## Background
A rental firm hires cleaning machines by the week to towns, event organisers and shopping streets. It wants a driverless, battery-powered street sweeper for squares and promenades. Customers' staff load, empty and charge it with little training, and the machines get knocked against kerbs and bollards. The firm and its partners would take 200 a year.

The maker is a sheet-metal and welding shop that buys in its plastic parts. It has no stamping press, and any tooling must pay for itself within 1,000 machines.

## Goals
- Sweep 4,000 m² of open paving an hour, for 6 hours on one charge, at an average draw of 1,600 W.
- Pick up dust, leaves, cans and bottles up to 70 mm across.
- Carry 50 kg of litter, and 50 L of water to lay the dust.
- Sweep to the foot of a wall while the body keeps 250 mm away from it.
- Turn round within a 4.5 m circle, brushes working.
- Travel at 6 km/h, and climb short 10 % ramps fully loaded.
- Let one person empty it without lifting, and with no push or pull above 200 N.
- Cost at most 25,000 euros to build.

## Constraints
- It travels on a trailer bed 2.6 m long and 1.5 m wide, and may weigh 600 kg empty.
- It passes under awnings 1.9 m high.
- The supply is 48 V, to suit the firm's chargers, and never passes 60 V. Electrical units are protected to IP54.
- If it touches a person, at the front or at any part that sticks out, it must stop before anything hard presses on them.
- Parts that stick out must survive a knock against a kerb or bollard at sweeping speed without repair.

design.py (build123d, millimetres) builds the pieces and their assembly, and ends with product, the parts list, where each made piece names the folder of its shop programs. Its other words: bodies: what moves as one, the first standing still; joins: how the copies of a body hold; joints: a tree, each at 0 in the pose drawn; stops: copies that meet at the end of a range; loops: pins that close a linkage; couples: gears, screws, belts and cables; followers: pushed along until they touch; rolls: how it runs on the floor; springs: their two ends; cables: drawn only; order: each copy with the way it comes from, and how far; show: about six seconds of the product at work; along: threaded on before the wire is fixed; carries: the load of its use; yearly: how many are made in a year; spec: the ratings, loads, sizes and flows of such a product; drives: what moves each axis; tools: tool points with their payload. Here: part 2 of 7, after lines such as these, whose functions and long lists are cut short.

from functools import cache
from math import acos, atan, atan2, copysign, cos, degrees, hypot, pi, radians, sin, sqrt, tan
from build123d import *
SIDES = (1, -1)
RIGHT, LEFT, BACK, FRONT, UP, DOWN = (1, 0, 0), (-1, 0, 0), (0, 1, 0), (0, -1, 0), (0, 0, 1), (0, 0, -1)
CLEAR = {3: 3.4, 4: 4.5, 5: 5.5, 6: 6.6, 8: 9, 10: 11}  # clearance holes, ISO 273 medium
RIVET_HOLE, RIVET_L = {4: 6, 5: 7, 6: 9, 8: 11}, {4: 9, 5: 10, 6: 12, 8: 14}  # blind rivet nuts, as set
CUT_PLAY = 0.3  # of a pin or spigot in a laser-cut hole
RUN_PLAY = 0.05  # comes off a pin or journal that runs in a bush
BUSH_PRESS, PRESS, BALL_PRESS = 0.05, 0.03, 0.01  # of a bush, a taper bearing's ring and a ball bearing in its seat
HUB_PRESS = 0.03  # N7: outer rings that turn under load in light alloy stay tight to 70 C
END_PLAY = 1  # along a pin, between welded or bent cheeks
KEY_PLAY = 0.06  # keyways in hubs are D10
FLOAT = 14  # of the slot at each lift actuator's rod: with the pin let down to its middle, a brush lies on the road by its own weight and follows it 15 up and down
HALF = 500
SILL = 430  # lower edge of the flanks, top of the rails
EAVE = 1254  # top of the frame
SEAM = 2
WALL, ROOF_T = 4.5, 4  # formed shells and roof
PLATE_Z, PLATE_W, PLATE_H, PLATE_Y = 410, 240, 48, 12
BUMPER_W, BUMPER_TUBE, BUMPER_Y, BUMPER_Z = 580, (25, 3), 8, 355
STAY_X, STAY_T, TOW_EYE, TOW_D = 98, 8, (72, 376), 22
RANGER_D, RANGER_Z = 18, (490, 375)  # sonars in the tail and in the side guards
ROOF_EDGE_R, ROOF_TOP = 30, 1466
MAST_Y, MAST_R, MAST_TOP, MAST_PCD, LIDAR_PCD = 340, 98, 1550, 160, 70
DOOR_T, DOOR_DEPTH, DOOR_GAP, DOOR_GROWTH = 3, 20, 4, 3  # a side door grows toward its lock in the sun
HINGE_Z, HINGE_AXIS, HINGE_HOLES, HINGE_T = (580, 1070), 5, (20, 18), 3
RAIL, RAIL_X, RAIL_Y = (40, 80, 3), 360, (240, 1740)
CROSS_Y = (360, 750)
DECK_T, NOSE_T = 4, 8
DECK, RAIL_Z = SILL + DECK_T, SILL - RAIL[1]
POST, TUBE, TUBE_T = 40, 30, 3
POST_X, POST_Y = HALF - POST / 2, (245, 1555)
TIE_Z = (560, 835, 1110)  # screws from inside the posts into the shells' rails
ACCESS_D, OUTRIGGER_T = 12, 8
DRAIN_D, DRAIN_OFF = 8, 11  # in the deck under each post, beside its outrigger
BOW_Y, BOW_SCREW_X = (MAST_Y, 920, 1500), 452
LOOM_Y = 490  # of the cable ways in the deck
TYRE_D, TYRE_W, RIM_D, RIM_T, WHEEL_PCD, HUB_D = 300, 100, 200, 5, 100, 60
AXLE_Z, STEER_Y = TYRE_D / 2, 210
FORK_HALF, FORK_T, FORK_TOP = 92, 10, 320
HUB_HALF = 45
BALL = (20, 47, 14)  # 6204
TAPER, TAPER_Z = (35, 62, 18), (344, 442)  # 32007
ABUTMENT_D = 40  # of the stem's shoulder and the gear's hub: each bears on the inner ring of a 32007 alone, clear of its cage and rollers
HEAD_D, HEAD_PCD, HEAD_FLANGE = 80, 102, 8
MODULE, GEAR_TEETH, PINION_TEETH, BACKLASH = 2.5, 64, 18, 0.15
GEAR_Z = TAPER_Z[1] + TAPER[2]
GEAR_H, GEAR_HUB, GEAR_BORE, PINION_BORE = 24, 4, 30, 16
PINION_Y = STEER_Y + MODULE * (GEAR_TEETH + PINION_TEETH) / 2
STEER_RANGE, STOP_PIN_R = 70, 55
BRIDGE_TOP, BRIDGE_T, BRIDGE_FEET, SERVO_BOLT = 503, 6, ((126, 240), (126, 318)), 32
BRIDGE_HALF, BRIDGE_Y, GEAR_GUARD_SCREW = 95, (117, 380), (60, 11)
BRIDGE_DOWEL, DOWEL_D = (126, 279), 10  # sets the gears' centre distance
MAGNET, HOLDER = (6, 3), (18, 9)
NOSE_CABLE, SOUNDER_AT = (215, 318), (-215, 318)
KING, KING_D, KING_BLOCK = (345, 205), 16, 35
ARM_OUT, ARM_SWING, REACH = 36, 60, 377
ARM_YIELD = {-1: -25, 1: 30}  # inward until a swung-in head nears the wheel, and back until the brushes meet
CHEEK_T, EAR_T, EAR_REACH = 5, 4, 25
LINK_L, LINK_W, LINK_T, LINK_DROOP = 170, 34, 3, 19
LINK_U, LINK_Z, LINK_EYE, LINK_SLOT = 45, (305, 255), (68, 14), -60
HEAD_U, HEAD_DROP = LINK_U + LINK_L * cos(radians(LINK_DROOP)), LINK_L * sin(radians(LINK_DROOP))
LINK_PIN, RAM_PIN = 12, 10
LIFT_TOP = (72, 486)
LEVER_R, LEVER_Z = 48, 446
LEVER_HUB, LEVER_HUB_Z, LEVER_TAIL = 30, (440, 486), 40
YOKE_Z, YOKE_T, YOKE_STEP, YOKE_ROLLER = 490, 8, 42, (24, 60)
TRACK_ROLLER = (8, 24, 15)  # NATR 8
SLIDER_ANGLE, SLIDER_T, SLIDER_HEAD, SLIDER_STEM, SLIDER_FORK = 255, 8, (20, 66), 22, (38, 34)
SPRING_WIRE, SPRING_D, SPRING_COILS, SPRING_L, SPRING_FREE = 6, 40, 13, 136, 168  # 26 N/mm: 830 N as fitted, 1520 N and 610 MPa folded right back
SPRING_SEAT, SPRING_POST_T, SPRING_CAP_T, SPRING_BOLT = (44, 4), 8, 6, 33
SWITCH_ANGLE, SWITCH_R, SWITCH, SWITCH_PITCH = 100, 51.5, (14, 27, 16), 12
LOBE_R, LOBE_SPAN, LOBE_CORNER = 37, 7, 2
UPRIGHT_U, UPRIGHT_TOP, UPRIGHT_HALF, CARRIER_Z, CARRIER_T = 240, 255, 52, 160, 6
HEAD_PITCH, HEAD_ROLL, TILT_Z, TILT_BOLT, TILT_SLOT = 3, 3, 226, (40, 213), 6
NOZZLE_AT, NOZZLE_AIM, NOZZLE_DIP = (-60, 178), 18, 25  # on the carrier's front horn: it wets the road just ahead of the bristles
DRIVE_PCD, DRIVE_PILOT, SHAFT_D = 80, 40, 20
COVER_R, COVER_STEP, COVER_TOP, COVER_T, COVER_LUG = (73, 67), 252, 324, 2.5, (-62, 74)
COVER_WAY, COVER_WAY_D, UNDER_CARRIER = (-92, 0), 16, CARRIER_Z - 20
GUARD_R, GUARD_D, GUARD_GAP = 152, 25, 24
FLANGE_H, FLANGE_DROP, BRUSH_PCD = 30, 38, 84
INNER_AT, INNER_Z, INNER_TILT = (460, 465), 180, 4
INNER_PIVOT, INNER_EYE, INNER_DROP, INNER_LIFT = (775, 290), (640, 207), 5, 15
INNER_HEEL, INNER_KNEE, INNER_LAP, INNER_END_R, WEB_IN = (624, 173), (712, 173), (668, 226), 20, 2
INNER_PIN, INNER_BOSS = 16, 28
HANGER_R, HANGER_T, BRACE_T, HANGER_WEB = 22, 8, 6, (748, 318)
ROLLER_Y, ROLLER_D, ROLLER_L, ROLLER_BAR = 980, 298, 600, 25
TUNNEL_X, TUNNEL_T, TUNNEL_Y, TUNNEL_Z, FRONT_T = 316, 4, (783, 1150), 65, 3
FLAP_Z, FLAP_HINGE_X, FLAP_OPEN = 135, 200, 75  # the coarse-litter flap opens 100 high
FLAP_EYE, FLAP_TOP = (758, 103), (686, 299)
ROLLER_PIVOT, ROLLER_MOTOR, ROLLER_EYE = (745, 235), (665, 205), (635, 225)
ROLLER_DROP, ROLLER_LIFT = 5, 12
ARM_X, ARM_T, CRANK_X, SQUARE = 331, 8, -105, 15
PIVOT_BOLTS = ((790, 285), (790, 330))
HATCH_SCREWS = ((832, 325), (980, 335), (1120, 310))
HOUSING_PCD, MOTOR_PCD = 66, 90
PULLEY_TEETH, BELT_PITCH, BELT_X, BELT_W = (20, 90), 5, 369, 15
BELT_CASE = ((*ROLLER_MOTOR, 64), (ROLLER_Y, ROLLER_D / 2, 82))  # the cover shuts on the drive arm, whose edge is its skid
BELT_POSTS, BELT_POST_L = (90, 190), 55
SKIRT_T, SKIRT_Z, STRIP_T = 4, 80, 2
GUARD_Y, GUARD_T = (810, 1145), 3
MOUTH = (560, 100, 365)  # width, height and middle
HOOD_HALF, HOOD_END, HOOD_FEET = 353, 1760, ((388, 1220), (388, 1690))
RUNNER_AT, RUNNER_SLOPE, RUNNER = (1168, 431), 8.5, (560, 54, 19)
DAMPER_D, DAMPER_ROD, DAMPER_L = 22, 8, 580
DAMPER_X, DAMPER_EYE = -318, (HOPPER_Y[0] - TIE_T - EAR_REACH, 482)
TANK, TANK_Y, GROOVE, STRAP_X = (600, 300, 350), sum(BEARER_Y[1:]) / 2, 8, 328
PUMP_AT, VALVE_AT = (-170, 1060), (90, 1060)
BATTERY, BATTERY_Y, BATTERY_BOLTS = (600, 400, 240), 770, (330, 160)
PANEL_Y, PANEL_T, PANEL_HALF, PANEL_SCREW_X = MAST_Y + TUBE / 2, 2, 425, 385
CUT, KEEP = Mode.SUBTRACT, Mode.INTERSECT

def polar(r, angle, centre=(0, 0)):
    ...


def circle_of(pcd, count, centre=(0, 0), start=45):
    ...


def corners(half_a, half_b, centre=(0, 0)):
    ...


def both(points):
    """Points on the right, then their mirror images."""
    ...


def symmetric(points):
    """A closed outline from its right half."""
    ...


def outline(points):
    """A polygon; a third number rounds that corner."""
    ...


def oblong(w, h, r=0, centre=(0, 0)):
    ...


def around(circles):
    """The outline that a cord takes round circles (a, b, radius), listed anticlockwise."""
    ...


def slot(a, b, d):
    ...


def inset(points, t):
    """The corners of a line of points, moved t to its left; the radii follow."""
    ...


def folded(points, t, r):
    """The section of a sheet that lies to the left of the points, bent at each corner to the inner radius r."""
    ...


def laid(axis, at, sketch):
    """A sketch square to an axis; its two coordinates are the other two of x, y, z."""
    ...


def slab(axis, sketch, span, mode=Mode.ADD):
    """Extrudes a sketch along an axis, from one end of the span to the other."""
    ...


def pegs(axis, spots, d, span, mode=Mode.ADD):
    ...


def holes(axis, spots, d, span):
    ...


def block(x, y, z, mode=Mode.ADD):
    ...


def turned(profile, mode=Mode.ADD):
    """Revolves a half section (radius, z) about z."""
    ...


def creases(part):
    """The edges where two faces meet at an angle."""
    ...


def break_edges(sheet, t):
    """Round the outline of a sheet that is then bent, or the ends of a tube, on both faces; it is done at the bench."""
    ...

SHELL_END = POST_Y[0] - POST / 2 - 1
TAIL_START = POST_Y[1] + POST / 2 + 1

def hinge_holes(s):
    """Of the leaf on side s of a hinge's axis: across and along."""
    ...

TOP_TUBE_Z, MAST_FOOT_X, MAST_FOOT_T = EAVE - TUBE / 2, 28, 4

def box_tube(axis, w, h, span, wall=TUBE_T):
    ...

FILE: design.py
def make_nose_plate():
    """Above and below the rails: holds both king pins and the steering head."""
    edge, rear, lug = KING[1] + 12, CROSS_Y[0], 22
    with BuildPart() as plate:
        slab("z", outline(symmetric([(KING[0] + lug, edge), (KING[0] + lug, rear)])), (0, NOSE_T))
        for s in SIDES:
            slab("z", oblong(2 * lug, 3 * lug, lug, (s * KING[0], KING[1] + lug / 2)), (0, NOSE_T))
        slab("z", outline(symmetric([(BRIDGE_HALF + 12, BRIDGE_Y[0] - 6, 10), (BRIDGE_HALF + 12, edge)])), (0, NOSE_T))
        holes("z", [(0, STEER_Y)], HEAD_D + CUT_PLAY, (0, NOSE_T))
        holes("z", both([KING]), KING_D + 4, (0, NOSE_T))
        holes("z", circle_of(HEAD_PCD, 4, (0, STEER_Y)) + both(BRIDGE_FEET), 8, (0, NOSE_T))
        holes("z", both([BRIDGE_DOWEL]), DOWEL_D - 0.02, (0, NOSE_T))
        holes("z", [SOUNDER_AT], 12, (0, NOSE_T))
        holes("z", [NOSE_CABLE], 30, (0, NOSE_T))
    return plate.part


def make_bumper():
    size, wall = BUMPER_TUBE
    with BuildPart() as beam:
        box_tube("x", size, size, (-BUMPER_W / 2, BUMPER_W / 2), wall)
        break_edges(beam.part, wall)
    return beam.part


def make_bumper_stay():
    """Welded between the nose plates; its nose backs the shell, and its eye takes a towing shackle."""
    back, top = BUMPER_Y + BUMPER_TUBE[0], BUMPER_Z + BUMPER_TUBE[0]
    nose = PLATE_Y + WALL + SEAM
    with BuildPart() as stay:
        slab("x", outline([(back, RAIL_Z, 4), (STEER_Y, RAIL_Z), (STEER_Y, SILL), (BRIDGE_Y[0] - 16, SILL), (nose, PLATE_Z - 10, 4), (nose, top), (back, top)]), (-STAY_T / 2, STAY_T / 2))
        holes("x", [TOW_EYE], TOW_D, (-STAY_T, STAY_T))
    return stay.part


BATTERY_SCREWS = corners(*BATTERY_BOLTS, (0, BATTERY_Y))
GUARD_SCREWS = [(HALF - 28, y + s * 50) for y, s in zip(GUARD_Y, SIDES)]
WATER_SCREWS = [(x, y + s * 48) for x, y in (PUMP_AT, VALVE_AT) for s in SIDES]
SIDE_WAY, BRACE_WAY_Z = (409, 520), 385
INNER_WAY, ROLLER_WAY = (185, LOOM_Y), (50, LOOM_Y + 15)
LOOM_WAYS = [*both([INNER_WAY]), ROLLER_WAY, (CRANK_X, LOOM_Y)]
POST_DRAINS = both([(POST_X, y + s * DRAIN_OFF) for y, s in zip(POST_Y, SIDES)])


def make_deck():
    """Floor, roof of the roller tunnel and mudguards."""
    front, wing, bay = CROSS_Y[0] + 1, KING[0] + 24, TUNNEL_Y[1] + TUNNEL_T
    right = [(wing, front, 2), (wing, SHELL_END + 1), (HALF, SHELL_END + 1), (HALF, TAIL_START - 1), (HALF - 12, TAIL_START - 1), (HALF - 18, RAIL_Y[1] - 30, 20), (HALF - 50, RAIL_Y[1], 20), (RAIL_X - RAIL[0] / 2 + 1, RAIL_Y[1], 6), (RAIL_X - RAIL[0] / 2 + 1, bay, 2)]
    with BuildPart() as deck:
        slab("z", outline(symmetric(right)), (0, DECK_T))
        holes("z", LOOM_WAYS, 24, (0, DECK_T))
        holes("z", both([SIDE_WAY]), 44, (0, DECK_T))
        holes("z", POST_DRAINS, DRAIN_D, (0, DECK_T))
        holes("z", BATTERY_SCREWS, RIVET_HOLE[8], (0, DECK_T))
        holes("z", both(GUARD_SCREWS) + both(HOOD_FEET), RIVET_HOLE[6], (0, DECK_T))
        holes("z", WATER_SCREWS, RIVET_HOLE[5], (0, DECK_T))
    return deck.part


def post(access, hinge_side=0):
    """A shell's screws bear on one wall, and are reached through the other."""
    with BuildPart() as tube:
        box_tube("z", POST, POST, (DECK, EAVE))
        holes("y", [(0, z) for z in TIE_Z], CLEAR[6], (0, -access * POST))
        holes("y", [(0, z) for z in TIE_Z], ACCESS_D, (0, access * POST))
        if hinge_side:
            holes("x", [(hinge_side * (a - (POST + DOOR_GAP) / 2), z + b) for z in HINGE_Z for a, b in hinge_holes(1)], RIVET_HOLE[5], (0, POST))
    return tube.part


def make_front_post():
    return post(1)


def make_right_rear_post():
    return post(-1, 1)


def make_left_rear_post():
    return post(1, -1)


def make_top_rail():
    with BuildPart() as rail:
        box_tube("y", TUBE, TUBE, (POST_Y[0] + POST / 2, POST_Y[1] - POST / 2))
    return rail.part


def make_waist_rail():
    with BuildPart() as rail:
        box_tube("y", TUBE, TUBE, (POST_Y[0] - POST / 2, POST_Y[1] + POST / 2))
    return rail.part


def make_roof_bow():
    with BuildPart() as bow:
        box_tube("x", TUBE, TUBE, (TUBE - HALF, HALF - TUBE))
        holes("z", both([(BOW_SCREW_X, 0)]), CLEAR[6], (0, TUBE))
        holes("z", both([(BOW_SCREW_X, 0)]), ACCESS_D, (-TUBE, 0))
        holes("y", both([(MAST_FOOT_X, 0)]), RIVET_HOLE[6], (-TUBE, 0))
        holes("y", both([(PANEL_SCREW_X, 0)]), RIVET_HOLE[6], (0, TUBE))
    return bow.part


def make_bearer():
    """Across the waist rails, under the panel and the tank."""
    with BuildPart() as bearer:
        box_tube("x", TUBE, TUBE, (POST - HALF, HALF - POST))
        holes("z", both([(STRAP_X, 0)]), RIVET_HOLE[6], (0, TUBE))
        holes("y", both([(PANEL_SCREW_X, 0)]), RIVET_HOLE[6], (0, TUBE))
    return bearer.part


MAST_PLATE_Z = ROOF_TOP - ROOF_T - 4


def make_mast_post():
    with BuildPart() as tube:
        box_tube("z", TUBE, TUBE, (EAVE, MAST_PLATE_Z))
    return tube.part


def make_mast_foot():
    """The post comes with the roof, and is screwed to the front bow by this plate."""
    with BuildPart() as foot:
        slab("z", outline(symmetric([(MAST_FOOT_X + 12, -13, 4), (MAST_FOOT_X + 12, 13, 4), (10, 75, 4)])), (0, MAST_FOOT_T))
        holes("z", both([(MAST_FOOT_X, 0)]), CLEAR[6], (0, MAST_FOOT_T))
    return foot.part


def make_mast_plate():
    with BuildPart() as plate:
        slab("z", oblong(140, 140, 14), (0, 4))
        holes("z", circle_of(MAST_PCD, 4), CLEAR[5], (0, 4))
        holes("z", [(0, -45)], 24, (0, 4))
        holes("z", [(0, 0)], 10, (0, 4))
    return plate.part


def make_clevis():
    """Takes an actuator's rear eye; its back is welded on."""
    half, r = KING_BLOCK / 2, 14
    with BuildPart() as clevis:
        slab("y", folded([(-r - 1, -half), (EAR_REACH, -half), (EAR_REACH, half), (-r - 1, half)], EAR_T, EAR_T), (-r, r))
        slab("z", around([(0, 0, r), (EAR_REACH, -r, 0), (EAR_REACH, r, 0)]), (-half, half), KEEP)
        holes("z", [(0, 0)], RAM_PIN + 0.2, (-half, half))
    return clevis.part


def anchor(high):
    """Stands on the deck and carries a clevis."""
    with BuildPart() as plate:
        slab("z", outline([(-34, 0), (34, 0), (20, high, 4), (-20, high, 4)]), (0, 8))
    return plate.part


def make_anchor():
    return anchor(54)


DAMPER_ROOT = polar(-DAMPER_L, -RUNNER_SLOPE, DAMPER_EYE)


def make_damper_post():
    return anchor(round(DAMPER_ROOT[1]) + 20 - DECK)


def make_hanger():
    """One side of an inner arm's pivot, under the deck."""
    y, z = INNER_PIVOT
    with BuildPart() as hanger:
        slab("x", around([(y, z, HANGER_R), (y + HANGER_R, SILL, 0), (y - 70, SILL, 0)]), (0, HANGER_T))
        holes("x", [INNER_PIVOT], INNER_PIN + CUT_PLAY, (0, HANGER_T))
    return hanger.part


def make_hanger_web():
    """Boxes a pair of hangers in from the front."""
    with BuildPart() as web:
        block((-KING_BLOCK / 2, KING_BLOCK / 2), (0, EAR_T), (HANGER_WEB[1], SILL))
    return web.part


def make_hanger_brace():
    """Boxes a pair of hangers in from behind, and takes their side load to the rail."""
    root, half, low = RAIL_X + RAIL[0] / 2, KING_BLOCK / 2 + HANGER_T + 5, INNER_PIVOT[1]
    inner, outer = INNER_AT[0] - half, INNER_AT[0] + half
    with BuildPart() as brace:
        slab("y", outline([(root, SILL), (root, RAIL_Z + 2), (inner, low, 4), (outer, low, 4), (outer, SILL)]), (-BRACE_T / 2, BRACE_T / 2))
        holes("y", [(SIDE_WAY[0], BRACE_WAY_Z)], 44, (-BRACE_T, BRACE_T))
    return brace.part


def make_side_guard(broken=True):
    with BuildPart() as guard:
        slab("y", folded([(HALF - 4, 170), (HALF - 4, SILL), (HALF - 44, SILL)], GUARD_T, GUARD_T), [y - sum(GUARD_Y) / 2 for y in GUARD_Y])
        half = (GUARD_Y[1] - GUARD_Y[0]) / 2
        slab("x", outline(symmetric([(half - 70, 170, 20), (half, 260, 20), (half, SILL + 5)])), (HALF - 50, HALF), KEEP)
        holes("z", [(x, y - sum(GUARD_Y) / 2) for x, y in GUARD_SCREWS], CLEAR[6], (SILL - GUARD_T, SILL))
        holes("x", [(0, RANGER_Z[1])], RANGER_D + 0.5, (HALF - 10, HALF))
        if broken:
            break_edges(guard.part, GUARD_T)
    return guard.part


# ---------------------------------------------------------------- steering


def keyway(bore, w, depth, span):
    """DIN 6885, toward +x in a hub."""
    block((0, bore / 2 + depth), [s * (w + KEY_PLAY) / 2 for s in SIDES], span, CUT)


def key_seat(d, w, depth, length, z):
    """DIN 6885, toward +x in a shaft."""
    slab("x", oblong(w, length, w / 2, (0, z)), (d / 2 - depth, d), CUT)


def make_fork_crown():
    with BuildPart() as crown:
        slab("z", oblong(2 * FORK_HALF, 100), (FORK_TOP - FORK_T, FORK_TOP))
        holes("z", [(0, 0)], 30 + CUT_PLAY, (FORK_TOP - FORK_T, FORK_TOP))
    return crown.part


def make_fork_leg():
    top = FORK_TOP - 3  # leaves a corner for the weld
    with BuildPart() as leg:
        slab("x", around([(0, AXLE_Z, 25), (50, top - 50, 0), (50, top, 0), (-50, top, 0), (-50, top - 50, 0)]), (FORK_HALF, FORK_HALF + FORK_T))
        holes("x", [(0, AXLE_Z)], CLEAR[10], (FORK_HALF, FORK_HALF + FORK_T))
    return leg.part


STEM_TOP = GEAR_Z + GEAR_H + 10
GEAR_KEY_L = 22
GEAR_KEY_Z = GEAR_Z + GEAR_KEY_L / 2


def make_stem():
    """It slides up through the seal and both cones"""
    seat, shoulder, top, seal = TAPER[0] / 2, ABUTMENT_D / 2, GEAR_BORE / 2, TAPER_Z[0] - 12
    with BuildPart() as stem:
        turned([(0, FORK_TOP - FORK_T), (15, FORK_TOP - FORK_T), (15, FORK_TOP), (24, FORK_TOP), (24, seal), (shoulder, seal), (shoulder, TAPER_Z[0] - 1), (shoulder - 0.5, TAPER_Z[0]), (seat, TAPER_Z[0]),
                (seat, GEAR_Z - 2), (seat - 1, GEAR_Z - 1), (top, GEAR_Z - 1), (top, STEM_TOP - 1), (top - 1, STEM_TOP), (0, STEM_TOP)])
        holes("z", [(0, 0)], HOLDER[0], (STEM_TOP - HOLDER[1], STEM_TOP))
        key_seat(GEAR_BORE, 8, 4, GEAR_KEY_L, GEAR_KEY_Z)
    return stem.part


def make_magnet_holder():
    """Aluminium: it keeps the stem's steel 6 away from the encoder's magnet"""
    r, high = HOLDER[0] / 2 - RUN_PLAY, HOLDER[1]
    with BuildPart() as holder:
        turned([(0, 0), (r - 0.5, 0), (r, 0.5), (r, high), (0, high)])
        holes("z", [(0, 0)], MAGNET[0] + 0.1, (high - MAGNET[1], high))
    return holder.part


HEAD_Z = RAIL_Z - NOSE_T - HEAD_FLANGE


def make_steering_head():
    seat, r, lower = (TAPER[1] - PRESS) / 2, HEAD_D / 2, TAPER_Z[0] + TAPER[2]
    with BuildPart() as head:
        turned([(seat + 1, HEAD_Z), (HEAD_PCD / 2 + 8, HEAD_Z), (HEAD_PCD / 2 + 8, HEAD_Z + HEAD_FLANGE), (r, HEAD_Z + HEAD_FLANGE), (r, GEAR_Z - 1), (r - 1, GEAR_Z), (seat + 1, GEAR_Z),
                (seat, GEAR_Z - 1), (seat, TAPER_Z[1]), (seat - 3, TAPER_Z[1]), (seat - 3, lower), (seat, lower), (seat, HEAD_Z + 1)])
        holes("z", circle_of(HEAD_PCD, 4), CLEAR[8], (HEAD_Z, HEAD_Z + HEAD_FLANGE))
    return head.part


def involute_wheel(teeth):
    """20 degree involute teeth, one of them centred on +x."""
    pitch = MODULE * teeth / 2
    base, tip, root = pitch * cos(radians(20)), pitch + MODULE, pitch - 1.25 * MODULE
    involute = lambda r: degrees(sqrt((r / base) ** 2 - 1) - acos(base / r)) if r > base else 0
    half = lambda r: degrees((pi * MODULE / 2 - BACKLASH) / (2 * pitch)) + involute(pitch) - involute(r)
    start = max(base, root + 0.6)
    radii = [start + (tip - start) * k / 4 for k in range(5)]
    foot = half(start) + degrees(0.45 / root)
    with BuildLine() as tooth:
        for s in SIDES:
            Spline([polar(r, s * half(r)) for r in radii])
            Line(polar(start, s * half(start)), polar(root, s * foot))
        Line(polar(tip, -half(tip)), polar(tip, half(tip)))
        Line(polar(root, foot), polar(root, 360 / teeth - foot))
    return Face(Wire([Rot(0, 0, 360 * k / teeth) * edge for k in range(teeth) for edge in tooth.edges()]))


def make_steering_gear():
    with BuildPart() as gear:
        slab("z", involute_wheel(GEAR_TEETH), (GEAR_HUB, GEAR_H))
        pegs("z", [(0, 0)], ABUTMENT_D, (0, GEAR_HUB))
        holes("z", [(0, 0)], GEAR_BORE + RUN_PLAY, (0, GEAR_H))  # passes over the thread
        keyway(GEAR_BORE, 8, 3.3, (0, GEAR_H))
        holes("z", [(0, STOP_PIN_R)], 9.98, (GEAR_HUB, GEAR_H))
    return gear.part


def make_pinion():
    with BuildPart() as pinion:
        slab("z", involute_wheel(PINION_TEETH), (0, GEAR_H))
        holes("z", [(0, 0)], PINION_BORE, (0, GEAR_H))
        keyway(PINION_BORE, 5, 2.3, (0, GEAR_H))
    return pinion.part


NOSE_TOP = SILL + NOSE_T
SERVO_SCREWS = corners(SERVO_BOLT, SERVO_BOLT, (0, PINION_Y))
GEAR_GUARD_SCREWS = both([(GEAR_GUARD_SCREW[0], y + s * GEAR_GUARD_SCREW[1]) for y, s in zip(BRIDGE_Y, SIDES)])


def make_steering_bridge():
    """Carries servo and encoder; the ends of its slot are the hard stops"""
    foot, leg, span = BRIDGE_FEET[0][0] + 18, BRIDGE_HALF, (BRIDGE_TOP - BRIDGE_T, BRIDGE_TOP)
    with BuildPart() as bridge:
        slab("y", folded([(-foot, NOSE_TOP), (-leg, NOSE_TOP), (-leg, span[0]), (leg, span[0]), (leg, NOSE_TOP), (foot, NOSE_TOP)], BRIDGE_T, BRIDGE_T), BRIDGE_Y)
        holes("z", both(BRIDGE_FEET), CLEAR[8], (NOSE_TOP, NOSE_TOP + BRIDGE_T))
        holes("z", both([BRIDGE_DOWEL]), DOWEL_D + 0.03, (NOSE_TOP, NOSE_TOP + BRIDGE_T))
        holes("z", [(0, PINION_Y)], 50 + CUT_PLAY, span)
        holes("z", SERVO_SCREWS, 6, span)
        holes("z", [(0, STEER_Y)], 20 + CUT_PLAY, span)
        holes("z", both([(28, STEER_Y)]), 4, span)
        holes("z", GEAR_GUARD_SCREWS, 5, span)
        with BuildSketch(Plane.XY.offset(span[0])):
            SlotArc(Edge.make_circle(STOP_PIN_R, Plane((0, STEER_Y, 0)), 87 - STEER_RANGE, 93 + STEER_RANGE), 12)
        extrude(amount=BRIDGE_T, mode=CUT)
    return bridge.part


def make_gear_guard():
    """Shuts an end of the bridge"""
    half = BRIDGE_HALF + BRIDGE_T
    with BuildPart() as guard:
        slab("x", folded([(-2, NOSE_TOP + 1 - BRIDGE_TOP), (-2, 0), (2 * GEAR_GUARD_SCREW[1], 0)], 2, 2), (-half, half))
        holes("z", both([GEAR_GUARD_SCREW]), CLEAR[5], (0, 2))
    return guard.part


def make_front_hub():
    """The rim comes off over one end; the pole ring sits on the other, behind the flange"""
    seat, r, flange, face = (BALL[1] - HUB_PRESS) / 2, HUB_D / 2 - 0.1, WHEEL_PCD / 2 + 12, -RIM_T / 2
    inner = HUB_HALF - BALL[2]
    with BuildPart() as hub:
        turned([(seat + 0.5, -HUB_HALF), (r - 1, -HUB_HALF), (r, 1 - HUB_HALF), (r, face - 14), (flange, face - 14), (flange, face), (r, face), (r, HUB_HALF - 1), (r - 1, HUB_HALF), (seat + 0.5, HUB_HALF),
                (seat, HUB_HALF - 0.5), (seat, inner), (seat - 3, inner), (seat - 3, -inner), (seat, -inner), (seat, 0.5 - HUB_HALF)])
        holes("z", circle_of(WHEEL_PCD, 4), 10, (face - 14, face))
    return hub.part


def make_front_axle():
    r, end = BALL[0] / 2, FORK_HALF - 0.2
    with BuildPart() as axle:
        turned([(0, -end), (r - 1, -end), (r, 1 - end), (r, end - 1), (r - 1, end), (0, end)])
        for s in SIDES:
            holes("z", [(0, 0)], 10, (s * end, s * (end - 20)))
            holes("z", [(0, 0)], 8.5, (s * end, s * (end - 26)))
    return axle.part


def spacer(length):
    with BuildPart() as tube:
        pegs("z", [(0, 0)], 28, (0, length))
        holes("z", [(0, 0)], BALL[0] + 0.25, (0, length))
    return tube.part


def make_axle_spacer():
    return spacer(FORK_HALF - HUB_HALF)


def make_bearing_spacer():
    return spacer(2 * (HUB_HALF - BALL[2]))


# ---------------------------------------------------------------- brush arms

WIDE = KING_BLOCK + 2 * CHEEK_T
E_CLIP = {10: (8, 16, 1), 12: (10, 20, 1.2), 16: (12, 23, 1.3)}  # DIN 6799: groove, outside, thickness
SLIDER_Z = YOKE_Z + YOKE_T + 2.2 + SLIDER_T / 2  # its middle, over the flange of the yoke's bush
KING_TOP = SLIDER_Z + SLIDER_T / 2 + 0.8
PINS = {  # diameter, grip and head
    "Actuator": (RAM_PIN, KING_BLOCK + END_PLAY, 13.6),
    "Link": (LINK_PIN, WIDE + END_PLAY, 17.6),
    "Inner": (INNER_PIN, KING_BLOCK + 2 * HANGER_T + END_PLAY, 21.6),
    "King": (KING_D, KING_TOP - (RAIL_Z - NOSE_T - 2) + END_PLAY / 2, 27.6),
}


def pin(kind):
    """Its head bears at z = 0; the groove takes a DIN 6799 clip."""
    d, grip, across = PINS[kind]
    r, head, (groove, _, clip) = (d - RUN_PLAY) / 2, across / 2, E_CLIP[d]
    end = grip + clip + 3
    with BuildPart() as part:
        turned([(0, 3), (head - 0.6, 3), (head, 2.4), (head, 0), (r, 0), (r, -grip), (groove / 2, -grip), (groove / 2, -grip - clip - 0.05), (r, -grip - clip - 0.05), (r, 1 - end), (r - 1, -end), (0, -end)])
    return part.part


def make_actuator_pin():
    return pin("Actuator")


def make_link_pin():
    return pin("Link")


def make_inner_pin():
    return pin("Inner")


def make_king_pin():
    return pin("King")


KING_Z = (RAIL_Z + 2 + END_PLAY / 2, SILL - 2 - END_PLAY / 2)


def make_king_block():
    with BuildPart() as king:
        slab("z", oblong(KING_BLOCK, KING_BLOCK), KING_Z)
        holes("z", [(0, 0)], KING_D + 4, KING_Z)
    return king.part


def make_swing_cheek():
    """Two of them on the king block are the swing bracket; it is notched round the nose plates, and stepped for the yoke."""
    low, high, front = KING_Z[0] + 8, KING_Z[1] - 8, LINK_U + 19
    with BuildPart() as cheek:
        slab("y", outline([(LINK_U - 19, LINK_Z[1] - 19, 16), (front, LINK_Z[1] - 19, 16), (front, 345), (front - 2, LIFT_TOP[1] + 20, 4), (YOKE_STEP, LIFT_TOP[1] + 20, 4),
                           (YOKE_STEP, YOKE_Z), (30, YOKE_Z), (30, high, 5), (-8, high, 4), (-8, low, 4), (LINK_U - 19, low, 5)]), (0, CHEEK_T))
        holes("y", [(LINK_U, z) for z in LINK_Z], LINK_PIN + CUT_PLAY, (0, CHEEK_T))
    return cheek.part


LEVER_EYE = polar(LEVER_R, 180 + ARM_OUT + ARM_SWING / 2)


def on_slider(along, across):
    """A point of the lever, so far from the king pin along the slider and across it."""
    return polar(across, SLIDER_ANGLE + 90, polar(along, SLIDER_ANGLE))


SLIDER_FACE = YOKE_ROLLER[0] + TRACK_ROLLER[1] / 2
SLIDER_NECK = SLIDER_FACE + SLIDER_HEAD[0]
SLIDER_LIFT = round(YOKE_ROLLER[0] * (cos(radians(ARM_YIELD[1])) - 1) + YOKE_ROLLER[1] * sin(radians(ARM_YIELD[1])))
SPRING_END = SLIDER_NECK + SPRING_SEAT[1] + SPRING_L
YOKE_ROLLERS = [on_slider(YOKE_ROLLER[0], s * YOKE_ROLLER[1]) for s in SIDES]
SWITCH_HOLES = [(0, s * SWITCH_PITCH / 2) for s in SIDES]

def make_swing_lever():
    """Two of them turn with the king pin and carry the spring on their tails. The bracket stands in their notch, whose sides are its stops"""
    side = lambda s, u: polar(WIDE / 2, ARM_YIELD[s] + s * 90, polar(u, ARM_YIELD[s]))
    tail = [(*on_slider(SPRING_END - SPRING_POST_T, -s * LEVER_TAIL / 2), 0) for s in SIDES]
    with BuildPart() as lever:
        slab("z", around([*tail, (27, -45, 5), (27, 45, 5), (8, 42, 10), (0, 0, 24)]), (0, EAR_T))
        slab("z", around([(12, 40, 8), (*polar(SWITCH_R + SWITCH_PITCH / 2, SWITCH_ANGLE), 9), (0, 0, 12)]), (0, EAR_T))
        slab("z", outline([(27, -7, 20), (*side(-1, 26), 2), side(-1, 80), side(1, 80), (*side(1, 26), 2), (27, 7, 20)]), (0, EAR_T), CUT)
        holes("z", [LEVER_EYE], RAM_PIN + CUT_PLAY, (0, EAR_T))
        holes("z", [(0, 0)], LEVER_HUB + CUT_PLAY, (0, EAR_T))
        holes("z", [polar(SWITCH_R + along, SWITCH_ANGLE) for _, along in SWITCH_HOLES], 4, (0, EAR_T))
    return lever.part


def make_lever_hub():
    """A set screw holds the king pin in it"""
    with BuildPart() as hub:
        pegs("z", [(0, 0)], LEVER_HUB, LEVER_HUB_Z)
        holes("z", [(0, 0)], KING_D, LEVER_HUB_Z)
        holes("y", [(0, sum(LEVER_HUB_Z) / 2)], 8, (0, LEVER_HUB))
    return hub.part


def make_yoke():
    """Welded on the bracket's cheeks, with a bush of its own on the king pin; the switch looks at its lobe, and the arm's leads pass its notch"""
    ways = [(24, -14, 3), (YOKE_STEP, -14), (YOKE_STEP, -WIDE / 2), (80, -WIDE / 2), (80, 40), (YOKE_STEP, 40), (YOKE_STEP, 14), (24, 14, 3)]
    with BuildPart() as yoke:
        slab("z", around([*((*at, 11) for at in reversed(YOKE_ROLLERS)), (YOKE_STEP + 8, WIDE / 2, 4), (0, 0, 22)]), (-YOKE_T / 2, YOKE_T / 2))
        slab("z", around([(0, 0, 12), *((*polar(LOBE_R - LOBE_CORNER, SWITCH_ANGLE + a), LOBE_CORNER) for a in (0, LOBE_SPAN))]), (-YOKE_T / 2, YOKE_T / 2))
        slab("z", outline(ways), (-YOKE_T, YOKE_T), CUT)
        holes("z", [(0, 0)], KING_D + 4, (-YOKE_T, YOKE_T))
        holes("z", YOKE_ROLLERS, TRACK_ROLLER[0], (-YOKE_T, YOKE_T))
    return yoke.part


def make_slider():
    """Along x from the king pin, which guides its fork; its stem runs in the spring's cap"""
    (back, wide), stem, tip = SLIDER_FORK, SLIDER_STEM / 2, SPRING_END + SPRING_CAP_T + 5
    half = [(-back, wide / 2, 3), (SLIDER_FACE, wide / 2, 4), (SLIDER_FACE, SLIDER_HEAD[1], 2), (SLIDER_FACE + 10, SLIDER_HEAD[1], 4), (SLIDER_NECK, SPRING_SEAT[0] / 2), (SLIDER_NECK, stem), (tip - 4, stem), (tip, stem - 2)]
    with BuildPart() as slider:
        slab("z", outline([*((a, -b, *r) for a, b, *r in half), *reversed(half)]), (-SLIDER_T / 2, SLIDER_T / 2))
        slab("z", slot((3, 0), (-back, 0), KING_D + CUT_PLAY), (-SLIDER_T, SLIDER_T), CUT)
    return slider.part


def make_spring_post():
    """Across the tails of both levers; seat and spring go in through its notch"""
    half, low = SPRING_BOLT + 11, LEVER_Z - 3 - SLIDER_Z
    with BuildPart() as post:
        slab("x", outline(symmetric([(LEVER_TAIL / 2 + 2, low, 3), (half, -18, 10), (half, 12, 6)])), (-SPRING_POST_T, 0))
        slab("x", slot((0, 0), (0, 20), SPRING_SEAT[0] + 1), (-SPRING_POST_T, 0), CUT)
        holes("x", both([(SPRING_BOLT, 0)]), 8, (-SPRING_POST_T, 0))
    return post.part


def stem_way(t):
    slab("x", oblong(SLIDER_STEM + 2 * CUT_PLAY, SLIDER_T + 2 * CUT_PLAY), (0, t), CUT)


def make_spring_seat():
    d, t = SPRING_SEAT
    with BuildPart() as seat:
        pegs("x", [(0, 0)], d, (0, t))
        stem_way(t)
    return seat.part


def make_spring_cap():
    """Its two screws, threaded to the head, draw the spring to its fitted length"""
    with BuildPart() as cap:
        slab("x", oblong(2 * (SPRING_BOLT + 11), SPRING_SEAT[0], 14), (0, SPRING_CAP_T))
        stem_way(SPRING_CAP_T)
        holes("x", both([(SPRING_BOLT, 0)]), CLEAR[8], (0, SPRING_CAP_T))
    return cap.part


def make_arm_spring():
    """A compression spring round the slider's stem"""
    with BuildPart() as spring:
        pegs("z", [(0, 0)], SPRING_D, (0, SPRING_L))
        holes("z", [(0, 0)], SPRING_D - 2 * SPRING_WIRE, (0, SPRING_L))
    return spring.part


def link(ears):
    """A channel, open upward."""
    (u, z), half, over = LINK_EYE, LINK_W / 2, 13
    under, top = (-16, z + 11) if ears else (-19, over)
    hump = [(u + 36, over, 10), (u + 12, top, 12), (u - 12, top, 12), (u - 36, over, 10)] if ears else []
    with BuildPart() as channel:
        slab("x", folded([(-half, top), (-half, under), (half, under), (half, top)], LINK_T, 3), (-14, LINK_L + 14))
        slab("y", outline([(-14, under - 1), (LINK_L + 14, under - 1), (LINK_L + 14, over, 12), *hump, (-14, over, 12)]), (-half, half), KEEP)
        holes("y", [(0, 0), (LINK_L, 0)], LINK_PIN + 3, (-half, half))
        if ears:
            slab("y", slot(LINK_EYE, polar(FLOAT, LINK_SLOT, LINK_EYE), RAM_PIN + CUT_PLAY), (-half, half), CUT)
    return channel.part


def make_link():
    return link(ears=False)


def make_upper_link():
    """The lift actuator picks it up by the slots in its ears"""
    return link(ears=True)


def bush(bore, seat):
    """Its bore is sized last: it is reamed H7 after the bush is pressed in."""
    r, half = (seat + BUSH_PRESS) / 2, LINK_W / 2 + 0.1
    with BuildPart() as part:
        turned([(bore / 2, -half), (r, -half), (r, half - 0.4), (r - 0.4, half), (bore / 2, half)])
    return part.part


def make_link_bush():
    return bush(LINK_PIN, LINK_PIN + 3)


def make_inner_bush():
    return bush(INNER_PIN, INNER_PIN + 4)


def make_head_cheek():
    low, high = (z - HEAD_DROP for z in reversed(LINK_Z))
    face = lambda z: (UPRIGHT_U - CARRIER_T / cos(radians(HEAD_PITCH)) + (z - TILT_Z) * tan(radians(HEAD_PITCH)), z)
    with BuildPart() as cheek:
        slab("y", outline([(HEAD_U - 18, low - 18, 15), face(low - 18), face(high + 14), (HEAD_U - 18, high + 18, 15)]), (0, CHEEK_T))
        holes("y", [(HEAD_U, low), (HEAD_U, high)], LINK_PIN + CUT_PLAY, (0, CHEEK_T))
    return cheek.part


def make_head_plate():
    """Across the head's cheeks; the carrier is bolted to it, and leans in its slots"""
    with BuildPart() as plate:
        slab("x", oblong(2 * UPRIGHT_HALF, 98, 10, (0, -3)), (-CARRIER_T, 0))
        for s in SIDES:
            slab("x", slot((s * TILT_BOLT[0], -TILT_SLOT), (s * TILT_BOLT[0], TILT_SLOT), CLEAR[8]), (-CARRIER_T, 0), CUT)
    return plate.part


CARRIER_TOP = CARRIER_Z + CARRIER_T
COVER_SCREWS = [(COVER_LUG[0], s * COVER_LUG[1]) for s in SIDES]


def make_carrier(broken=True):
    """Carries an outer drive, with two horns under the guard ring; its origin is on the brush's axis."""
    u, half = UPRIGHT_U - REACH, UPRIGHT_HALF
    horn = [(u + 24, half, 5), (u + 24, 128, 8), (NOZZLE_AT[0] - 6, NOZZLE_AT[1] + 20, 10), (NOZZLE_AT[0] + 20, NOZZLE_AT[1] + 8, 10), (-66, 104, 15), (-40, 78, 20), (79, 78, 77)]
    with BuildPart() as carrier:
        slab("y", folded([(u, UPRIGHT_TOP), (u, CARRIER_Z), (u + 30, CARRIER_Z)], CARRIER_T, 10), (-half, half))
        slab("z", outline([*horn, *((a, -b, r) for a, b, r in reversed(horn)), (u + 18, -half), (u + 18, half)]), (CARRIER_Z, CARRIER_TOP))
        holes("z", [(0, 0)], DRIVE_PILOT + CUT_PLAY, (CARRIER_Z, CARRIER_TOP))
        holes("z", circle_of(DRIVE_PCD, 4), CLEAR[6], (CARRIER_Z, CARRIER_TOP))
        holes("z", COVER_SCREWS, 5, (CARRIER_Z, CARRIER_TOP))
        holes("z", [COVER_WAY], COVER_WAY_D, (CARRIER_Z, CARRIER_TOP))
        holes("z", [(NOZZLE_AT[0], s * NOZZLE_AT[1]) for s in SIDES], 12, (CARRIER_Z, CARRIER_TOP))
        holes("x", both([TILT_BOLT]), 8, (u, u + CARRIER_T))
        if broken:
            break_edges(carrier.part, CARRIER_T)
    return carrier.part


def make_guard_bow():
    """Half of a guard ring; the two are butt welded in front."""
    with BuildPart() as bow:
        with BuildSketch(Plane.XZ):
            with Locations((GUARD_R, 0)):
                Circle(GUARD_D / 2)
                Circle(GUARD_D / 2 - 2.5, mode=CUT)
        revolve(axis=Axis.Z, revolution_arc=180 - GUARD_GAP)
    return bow.part


COVER_DRAFT, COVER_ROOT_R = 1.5, COVER_T / 2


def cover_body(t):
    step, top = COVER_STEP - CARRIER_TOP, COVER_TOP - CARRIER_TOP
    with BuildPart() as body:
        extrude(around([(0, 0, COVER_R[0] + 1 - t), (-78, 0, 46 - t)]), step - t, taper=COVER_DRAFT)
        fillet(body.edges().group_by(Axis.Z)[-1], 4 - t)
        turned([(0, 0), (COVER_R[1] - t + top * tan(radians(COVER_DRAFT)) - 1, 0), (COVER_R[1] - t - 1, top - t, 7 - t), (0, top - t)])
        fillet([e for e in creases(body.part) if e.center().Z > step / 2], COVER_ROOT_R + t)
    return body.part


def make_drive_cover():
    with BuildPart() as cover:
        add(cover_body(0))
        for u, v in COVER_SCREWS:
            slab("z", around([(u, v, 7), (u + 9, v * 0.6, 12)]), (0, 3))
            fillet([e for e in cover.edges(Select.NEW) if e.center().Z > 1], COVER_ROOT_R)
        add(cover_body(COVER_T), mode=CUT)
        holes("z", COVER_SCREWS, CLEAR[5], (0, 3))
    return cover.part


def make_brush_flange():
    bore, r = SHAFT_D / 2, BRUSH_PCD / 2 + 12
    with BuildPart() as flange:
        turned([(bore, 0), (r - 0.5, 0), (r, 0.5), (r, 12), (20, 12), (20, FLANGE_H - 1), (19, FLANGE_H), (bore + 0.5, FLANGE_H), (bore, FLANGE_H - 0.5)])
        keyway(SHAFT_D, 6, 2.8, (0, FLANGE_H))
        holes("z", circle_of(BRUSH_PCD, 3, start=60), 8, (0, 12))
    return flange.part


def make_inner_plate():
    """Carries an inner drive; its origin is on the brush's axis"""
    with BuildPart() as plate:
        slab("z", around([(0, 0, 56), (22, 150, 6), (-22, 150, 6)]), (0, CARRIER_T))
        holes("z", [(0, 0)], DRIVE_PILOT + CUT_PLAY, (0, CARRIER_T))
        holes("z", circle_of(DRIVE_PCD, 4), CLEAR[6], (0, CARRIER_T))
    return plate.part


INNER_BELLY = [INNER_HEEL, INNER_KNEE, polar(INNER_END_R, -37, INNER_PIVOT)]
INNER_SPINE = [polar(INNER_END_R, 130, INNER_PIVOT), INNER_LAP]
INNER_ROOM = (EAR_T - LINK_W / 2, LINK_W / 2 - EAR_T)  # between the cheeks


def make_inner_cheek():
    """Its foot slopes, so that the brush leans forward"""
    foot = lambda along, up=0: polar(CARRIER_T + up, INNER_TILT + 90, polar(along, INNER_TILT, (INNER_AT[1], INNER_Z)))
    with BuildPart() as cheek:
        with BuildSketch(Plane.YZ):
            with BuildLine():
                Polyline(*INNER_SPINE, foot(125, 30), foot(62), foot(158), *INNER_BELLY)
                ThreePointArc(INNER_BELLY[-1], polar(INNER_END_R, 45, INNER_PIVOT), INNER_SPINE[0])
            make_face()
        extrude(amount=EAR_T, dir=RIGHT)
        slab("x", slot(INNER_EYE, (INNER_EYE[0], INNER_EYE[1] - FLOAT), RAM_PIN + CUT_PLAY), (0, EAR_T), CUT)
        holes("x", [INNER_PIVOT], INNER_PIN + 4, (0, EAR_T))
    return cheek.part


def inner_web(edge):
    """Between the cheeks, set in from their edge for the welds; it ends on the boss"""
    line = [p[:2] for p in inset(edge, WEB_IN)]
    with BuildPart() as web:
        slab("x", folded(line, EAR_T, EAR_T), INNER_ROOM)
    return web.part


def make_upper_web():
    return inner_web(INNER_SPINE)


def make_lower_web():
    return inner_web(INNER_BELLY)


def make_inner_boss():
    with BuildPart() as boss:
        pegs("z", [(0, 0)], INNER_BOSS, INNER_ROOM)
        holes("z", [(0, 0)], INNER_PIN + 4, INNER_ROOM)
    return boss.part


# ---------------------------------------------------------------- roller

ROLLER = (ROLLER_Y, ROLLER_D / 2)
TUNNEL_OUT = TUNNEL_X + TUNNEL_T
SIDE_SKIRT_Y = [965 + k * 130 for k in (-1, 0, 1)]
END_SKIRT_X = [k * 260 for k in (-1, 0, 1)]
BELT_ANGLE = degrees(atan2(ROLLER[1] - ROLLER_MOTOR[1], ROLLER[0] - ROLLER_MOTOR[0]))
MOTOR_SCREWS = circle_of(MOTOR_PCD, 4, ROLLER_MOTOR)
HOUSING_SCREWS = circle_of(HOUSING_PCD, 3, ROLLER, 0)
BELT_COVER_SCREWS = [polar(along, BELT_ANGLE, ROLLER_MOTOR) for along in BELT_POSTS]
BELT_COVER_DEPTH = BELT_POST_L + DOOR_T - 0.3


def shaft_slot():
    """The roller shaft's way through a wall, as the arms lift and drop."""
    r, start = hypot(ROLLER[0] - ROLLER_PIVOT[0], ROLLER[1] - ROLLER_PIVOT[1]), degrees(atan2(ROLLER[1] - ROLLER_PIVOT[1], ROLLER[0] - ROLLER_PIVOT[0]))
    return around([(*polar(r, start + a, ROLLER_PIVOT), ROLLER_BAR / 2 + 5) for a in (-ROLLER_DROP, ROLLER_LIFT)])


def tunnel_wall():
    front = CROSS_Y[1] + RAIL[0] / 2
    slab("x", outline([(front, SILL), (front, TUNNEL_Z, 10), (TUNNEL_Y[1], TUNNEL_Z), (TUNNEL_Y[1], SILL)]), (0, TUNNEL_T))
    holes("x", PIVOT_BOLTS, CLEAR[8], (0, TUNNEL_T))


def make_drive_wall():
    with BuildPart() as wall:
        tunnel_wall()
        slab("x", shaft_slot(), (0, TUNNEL_T), CUT)
        holes("x", [(y, SKIRT_Z) for y in SIDE_SKIRT_Y], RIVET_HOLE[5], (0, TUNNEL_T))
    return wall.part


def make_idle_wall():
    """The roller comes out through its arch."""
    r = ROLLER_D / 2 + 6
    with BuildPart() as wall:
        tunnel_wall()
        slab("x", oblong(2 * r, 4 * r, r, (ROLLER_Y, ROLLER[1] - r)), (0, TUNNEL_T), CUT)
        holes("x", HATCH_SCREWS, RIVET_HOLE[6], (0, TUNNEL_T))
    return wall.part


def make_roller_door():
    with BuildPart() as plate:
        slab("x", outline([(TUNNEL_Y[0] - 6, TUNNEL_Z, 8), (TUNNEL_Y[1] - 4, TUNNEL_Z, 8), (TUNNEL_Y[1] - 4, 352, 30), (ROLLER_Y - 168, 352, 30), (ROLLER_Y - 168, 220, 20), (TUNNEL_Y[0] - 6, 150, 20)]), (0, TUNNEL_T))
        slab("x", shaft_slot(), (0, TUNNEL_T), CUT)
        holes("x", HATCH_SCREWS, CLEAR[6], (0, TUNNEL_T))
        holes("x", [(y, SKIRT_Z) for y in SIDE_SKIRT_Y], RIVET_HOLE[5], (0, TUNNEL_T))
    return plate.part


def flap_hinge_holes(s):
    return [(x + along, FLAP_Z + across) for x in (FLAP_HINGE_X, -FLAP_HINGE_X) for across, along in hinge_holes(s)]


def make_tunnel_front(broken=True):
    """Leads the litter up and over the roller, 45 clear of its tips; a can rides in the gap between two rows."""
    y = TUNNEL_Y[0] + FRONT_T
    with BuildPart() as wall:
        slab("x", folded([(y, FLAP_Z + 2), (y, 230), (y + 114, SILL - 2)], FRONT_T, 3), (-TUNNEL_X, TUNNEL_X))
        holes("y", flap_hinge_holes(1), 5, (TUNNEL_Y[0], y))
        if broken:
            break_edges(wall.part, FRONT_T)
    return wall.part


def make_flap():
    """Carries the front skirt, and swings forward to let cans, bottles and heaps of leaves in."""
    span = (TUNNEL_Y[0], TUNNEL_Y[0] + FRONT_T)
    with BuildPart() as flap:
        slab("y", oblong(2 * TUNNEL_X - 4, FLAP_Z - 2 - TUNNEL_Z, 4, (0, (FLAP_Z - 2 + TUNNEL_Z) / 2)), span)
        holes("y", flap_hinge_holes(-1), 5, span)
        holes("y", [(x, SKIRT_Z) for x in END_SKIRT_X], RIVET_HOLE[5], span)
    return flap.part


def make_flap_ear():
    with BuildPart() as ear:
        slab("x", around([(*FLAP_EYE, 12), (TUNNEL_Y[0], SKIRT_Z + 16, 0), (TUNNEL_Y[0], FLAP_Z - 8, 0)]), (0, EAR_T))
        holes("x", [FLAP_EYE], RAM_PIN + CUT_PLAY, (0, EAR_T))
    return ear.part


def make_flap_hanger():
    """Two of them, between deck and cross member, take the rear eye of the flap's actuator."""
    face = CROSS_Y[1] - RAIL[0] / 2
    with BuildPart() as hanger:
        slab("x", around([(*FLAP_TOP, 14), (face, RAIL_Z + 5, 0), (face, SILL, 0), (face - 45, SILL, 0)]), (0, EAR_T))
        holes("x", [FLAP_TOP], RAM_PIN + CUT_PLAY, (0, EAR_T))
    return hanger.part


def make_bulkhead():
    """The tunnel's rear wall; the hopper's mouth seals on it."""
    with BuildPart() as wall:
        slab("y", outline(symmetric([(TUNNEL_OUT + 6, TUNNEL_Z, 6), (TUNNEL_OUT + 6, RAIL_Z - 30), (RAIL_X - RAIL[0] / 2, RAIL_Z), (RAIL_X - RAIL[0] / 2, SILL)])), (0, TUNNEL_T))
        slab("y", oblong(*MOUTH[:2], 20, (0, MOUTH[2])), (0, TUNNEL_T), CUT)
        holes("y", [(x, SKIRT_Z) for x in END_SKIRT_X], RIVET_HOLE[5], (0, TUNNEL_T))
    return wall.part


def strip(length, span, t, spots):
    """A skirt or its clamp strip, about the line of its screws."""
    with BuildPart() as part:
        slab("z", oblong(length, span[1] - span[0], 3, (0, sum(span) / 2)), (0, t))
        holes("z", [(a - spots[1], 0) for a in spots], CLEAR[5], (0, t))
    return part.part


def make_side_skirt():
    return strip(364, (4 - SKIRT_Z, 12), SKIRT_T, SIDE_SKIRT_Y)


def make_end_skirt():
    return strip(2 * TUNNEL_X - 4, (4 - SKIRT_Z, 12), SKIRT_T, END_SKIRT_X)


def make_side_strip():
    return strip(354, (-11, 11), STRIP_T, SIDE_SKIRT_Y)


def make_end_strip():
    return strip(2 * TUNNEL_X - 14, (-11, 11), STRIP_T, END_SKIRT_X)


def make_pivot_plate():
    with BuildPart() as plate:
        slab("x", around([(*ROLLER_PIVOT, 22), *((*bolt, 15) for bolt in PIVOT_BOLTS)]), (0, ARM_T))
        holes("x", [ROLLER_PIVOT], SHAFT_D + 4, (0, ARM_T))
        holes("x", PIVOT_BOLTS, CLEAR[8], (0, ARM_T))
    return plate.part


def tapped_ends(end):
    for s in SIDES:
        holes("z", [(0, 0)], 8, (s * end, s * (end - 18)))
        holes("z", [(0, 0)], 6.8, (s * end, s * (end - 23)))


def make_cross_shaft():
    r, journal, shoulder, end = ROLLER_BAR / 2, (SHAFT_D - RUN_PLAY) / 2, TUNNEL_OUT - 2 - END_PLAY / 2, ARM_X + ARM_T - 0.5
    half = [(r, shoulder), (journal, shoulder), (journal, end - 0.5), (journal - 0.5, end), (0, end)]
    with BuildPart() as shaft:
        turned([*half, *((a, -b) for a, b in reversed(half))])
        tapped_ends(end)
        for s, j in corners(1, 1):
            for across in (((j * SQUARE / 2, j * r), (-r, r)), ((-r, r), (j * SQUARE / 2, j * r))):
                block(*across, (s * ARM_X, s * end), CUT)
    return shaft.part


def make_crank():
    high = (ROLLER_EYE[0], ROLLER_EYE[1] + FLOAT)
    with BuildPart() as crank:
        slab("x", around([(*ROLLER_PIVOT, 24), (*high, 14), (*ROLLER_EYE, 14)]), (0, EAR_T))
        holes("x", [ROLLER_PIVOT], ROLLER_BAR + CUT_PLAY, (0, EAR_T))
        slab("x", slot(ROLLER_EYE, high, RAM_PIN + CUT_PLAY), (0, EAR_T), CUT)
    return crank.part


def roller_arm(circles):
    slab("x", around(circles), (0, ARM_T))
    slab("x", oblong(SHAFT_D + 0.2, SHAFT_D + 0.2, SHAFT_D, ROLLER_PIVOT) & oblong(SQUARE + 0.2, SQUARE + 0.2, 0, ROLLER_PIVOT), (0, ARM_T), CUT)
    holes("x", [ROLLER], 38, (0, ARM_T))
    holes("x", HOUSING_SCREWS, 6, (0, ARM_T))


def make_drive_arm():
    """It is the back of the belt's case too. The motor slides in its slots to tension the belt, and covers them."""
    with BuildPart() as arm:
        roller_arm([(y, z, r + 3) for y, z, r in BELT_CASE])
        for at, d in [(ROLLER_MOTOR, 50 + CUT_PLAY), *((at, CLEAR[8]) for at in MOTOR_SCREWS)]:
            slab("x", slot(*(polar(s * 4, BELT_ANGLE, at) for s in SIDES), d), (0, ARM_T), CUT)
        holes("x", BELT_COVER_SCREWS, 6, (0, ARM_T))
    return arm.part


@cache
def belt_cover_body(t):
    """Drawn lying, its outer face at z = 0; it runs past the trim line."""
    rim = around([(y, z, r + 1 - t) for y, z, r in BELT_CASE])
    with BuildPart() as body:
        extrude(laid("z", -BELT_COVER_DEPTH - 12, rim), BELT_COVER_DEPTH + 12 - t, taper=4)
        fillet(body.edges().group_by(Axis.Z)[-1], 11 - t)
    return body.part


def make_belt_cover():
    with BuildPart() as cover:
        add(belt_cover_body(0))
        add(belt_cover_body(DOOR_T), mode=CUT)
        split(bisect_by=Plane.XY.offset(-BELT_COVER_DEPTH))
        holes("z", BELT_COVER_SCREWS, CLEAR[6], (-DOOR_T, 0))
    return cover.part


def make_idle_arm():
    with BuildPart() as arm:
        roller_arm([(*ROLLER, 45), (*ROLLER_PIVOT, 26)])
    return arm.part


def make_bearing_housing():
    seat, w, r = (BALL[1] - BALL_PRESS) / 2, BALL[2], HOUSING_PCD / 2 + 6.5
    with BuildPart() as housing:
        turned([(seat + 0.5, 0), (r, 0), (r, 5), (seat + 4, 5), (seat + 4, w + 2), (seat + 3, w + 3), (seat - 4, w + 3), (seat - 4, w), (seat, w), (seat, 0.5)])
        holes("z", circle_of(HOUSING_PCD, 3, start=0), CLEAR[6], (0, 5))
    return housing.part


SEAT_X = ARM_X + ARM_T
PULLEY_END = BELT_X + 11
DRIVE_PIN_X = ROLLER_L / 2 - 12
ROLLER_KEY_X = (SEAT_X + BALL[2] + PULLEY_END) / 2


def make_roller_shaft():
    r, seat, ends = ROLLER_BAR / 2, BALL[0] / 2, (PULLEY_END - 0.5, 0.5 - SEAT_X - BALL[2])
    with BuildPart() as shaft:
        turned([(0, ends[1]), (seat - 0.5, ends[1]), (seat, ends[1] + 0.5), (seat, -SEAT_X), (r, -SEAT_X), (r, SEAT_X), (seat, SEAT_X), (seat, ends[0] - 0.5), (seat - 0.5, ends[0]), (0, ends[0])])
        for end in ends:
            holes("z", [(0, 0)], 8, (end, end - copysign(18, end)))
            holes("z", [(0, 0)], 6.8, (end, end - copysign(23, end)))
        key_seat(SHAFT_D, 6, 3.5, 20, ROLLER_KEY_X)
        holes("x", [(0, DRIVE_PIN_X)], 7.98, (-r - 1, r + 1))
    return shaft.part


# ---------------------------------------------------------------- hopper, filter housing, tank, panel


def closed_inset(points, t):
    return inset([points[-1], *points, points[0]], t)[1:-1]
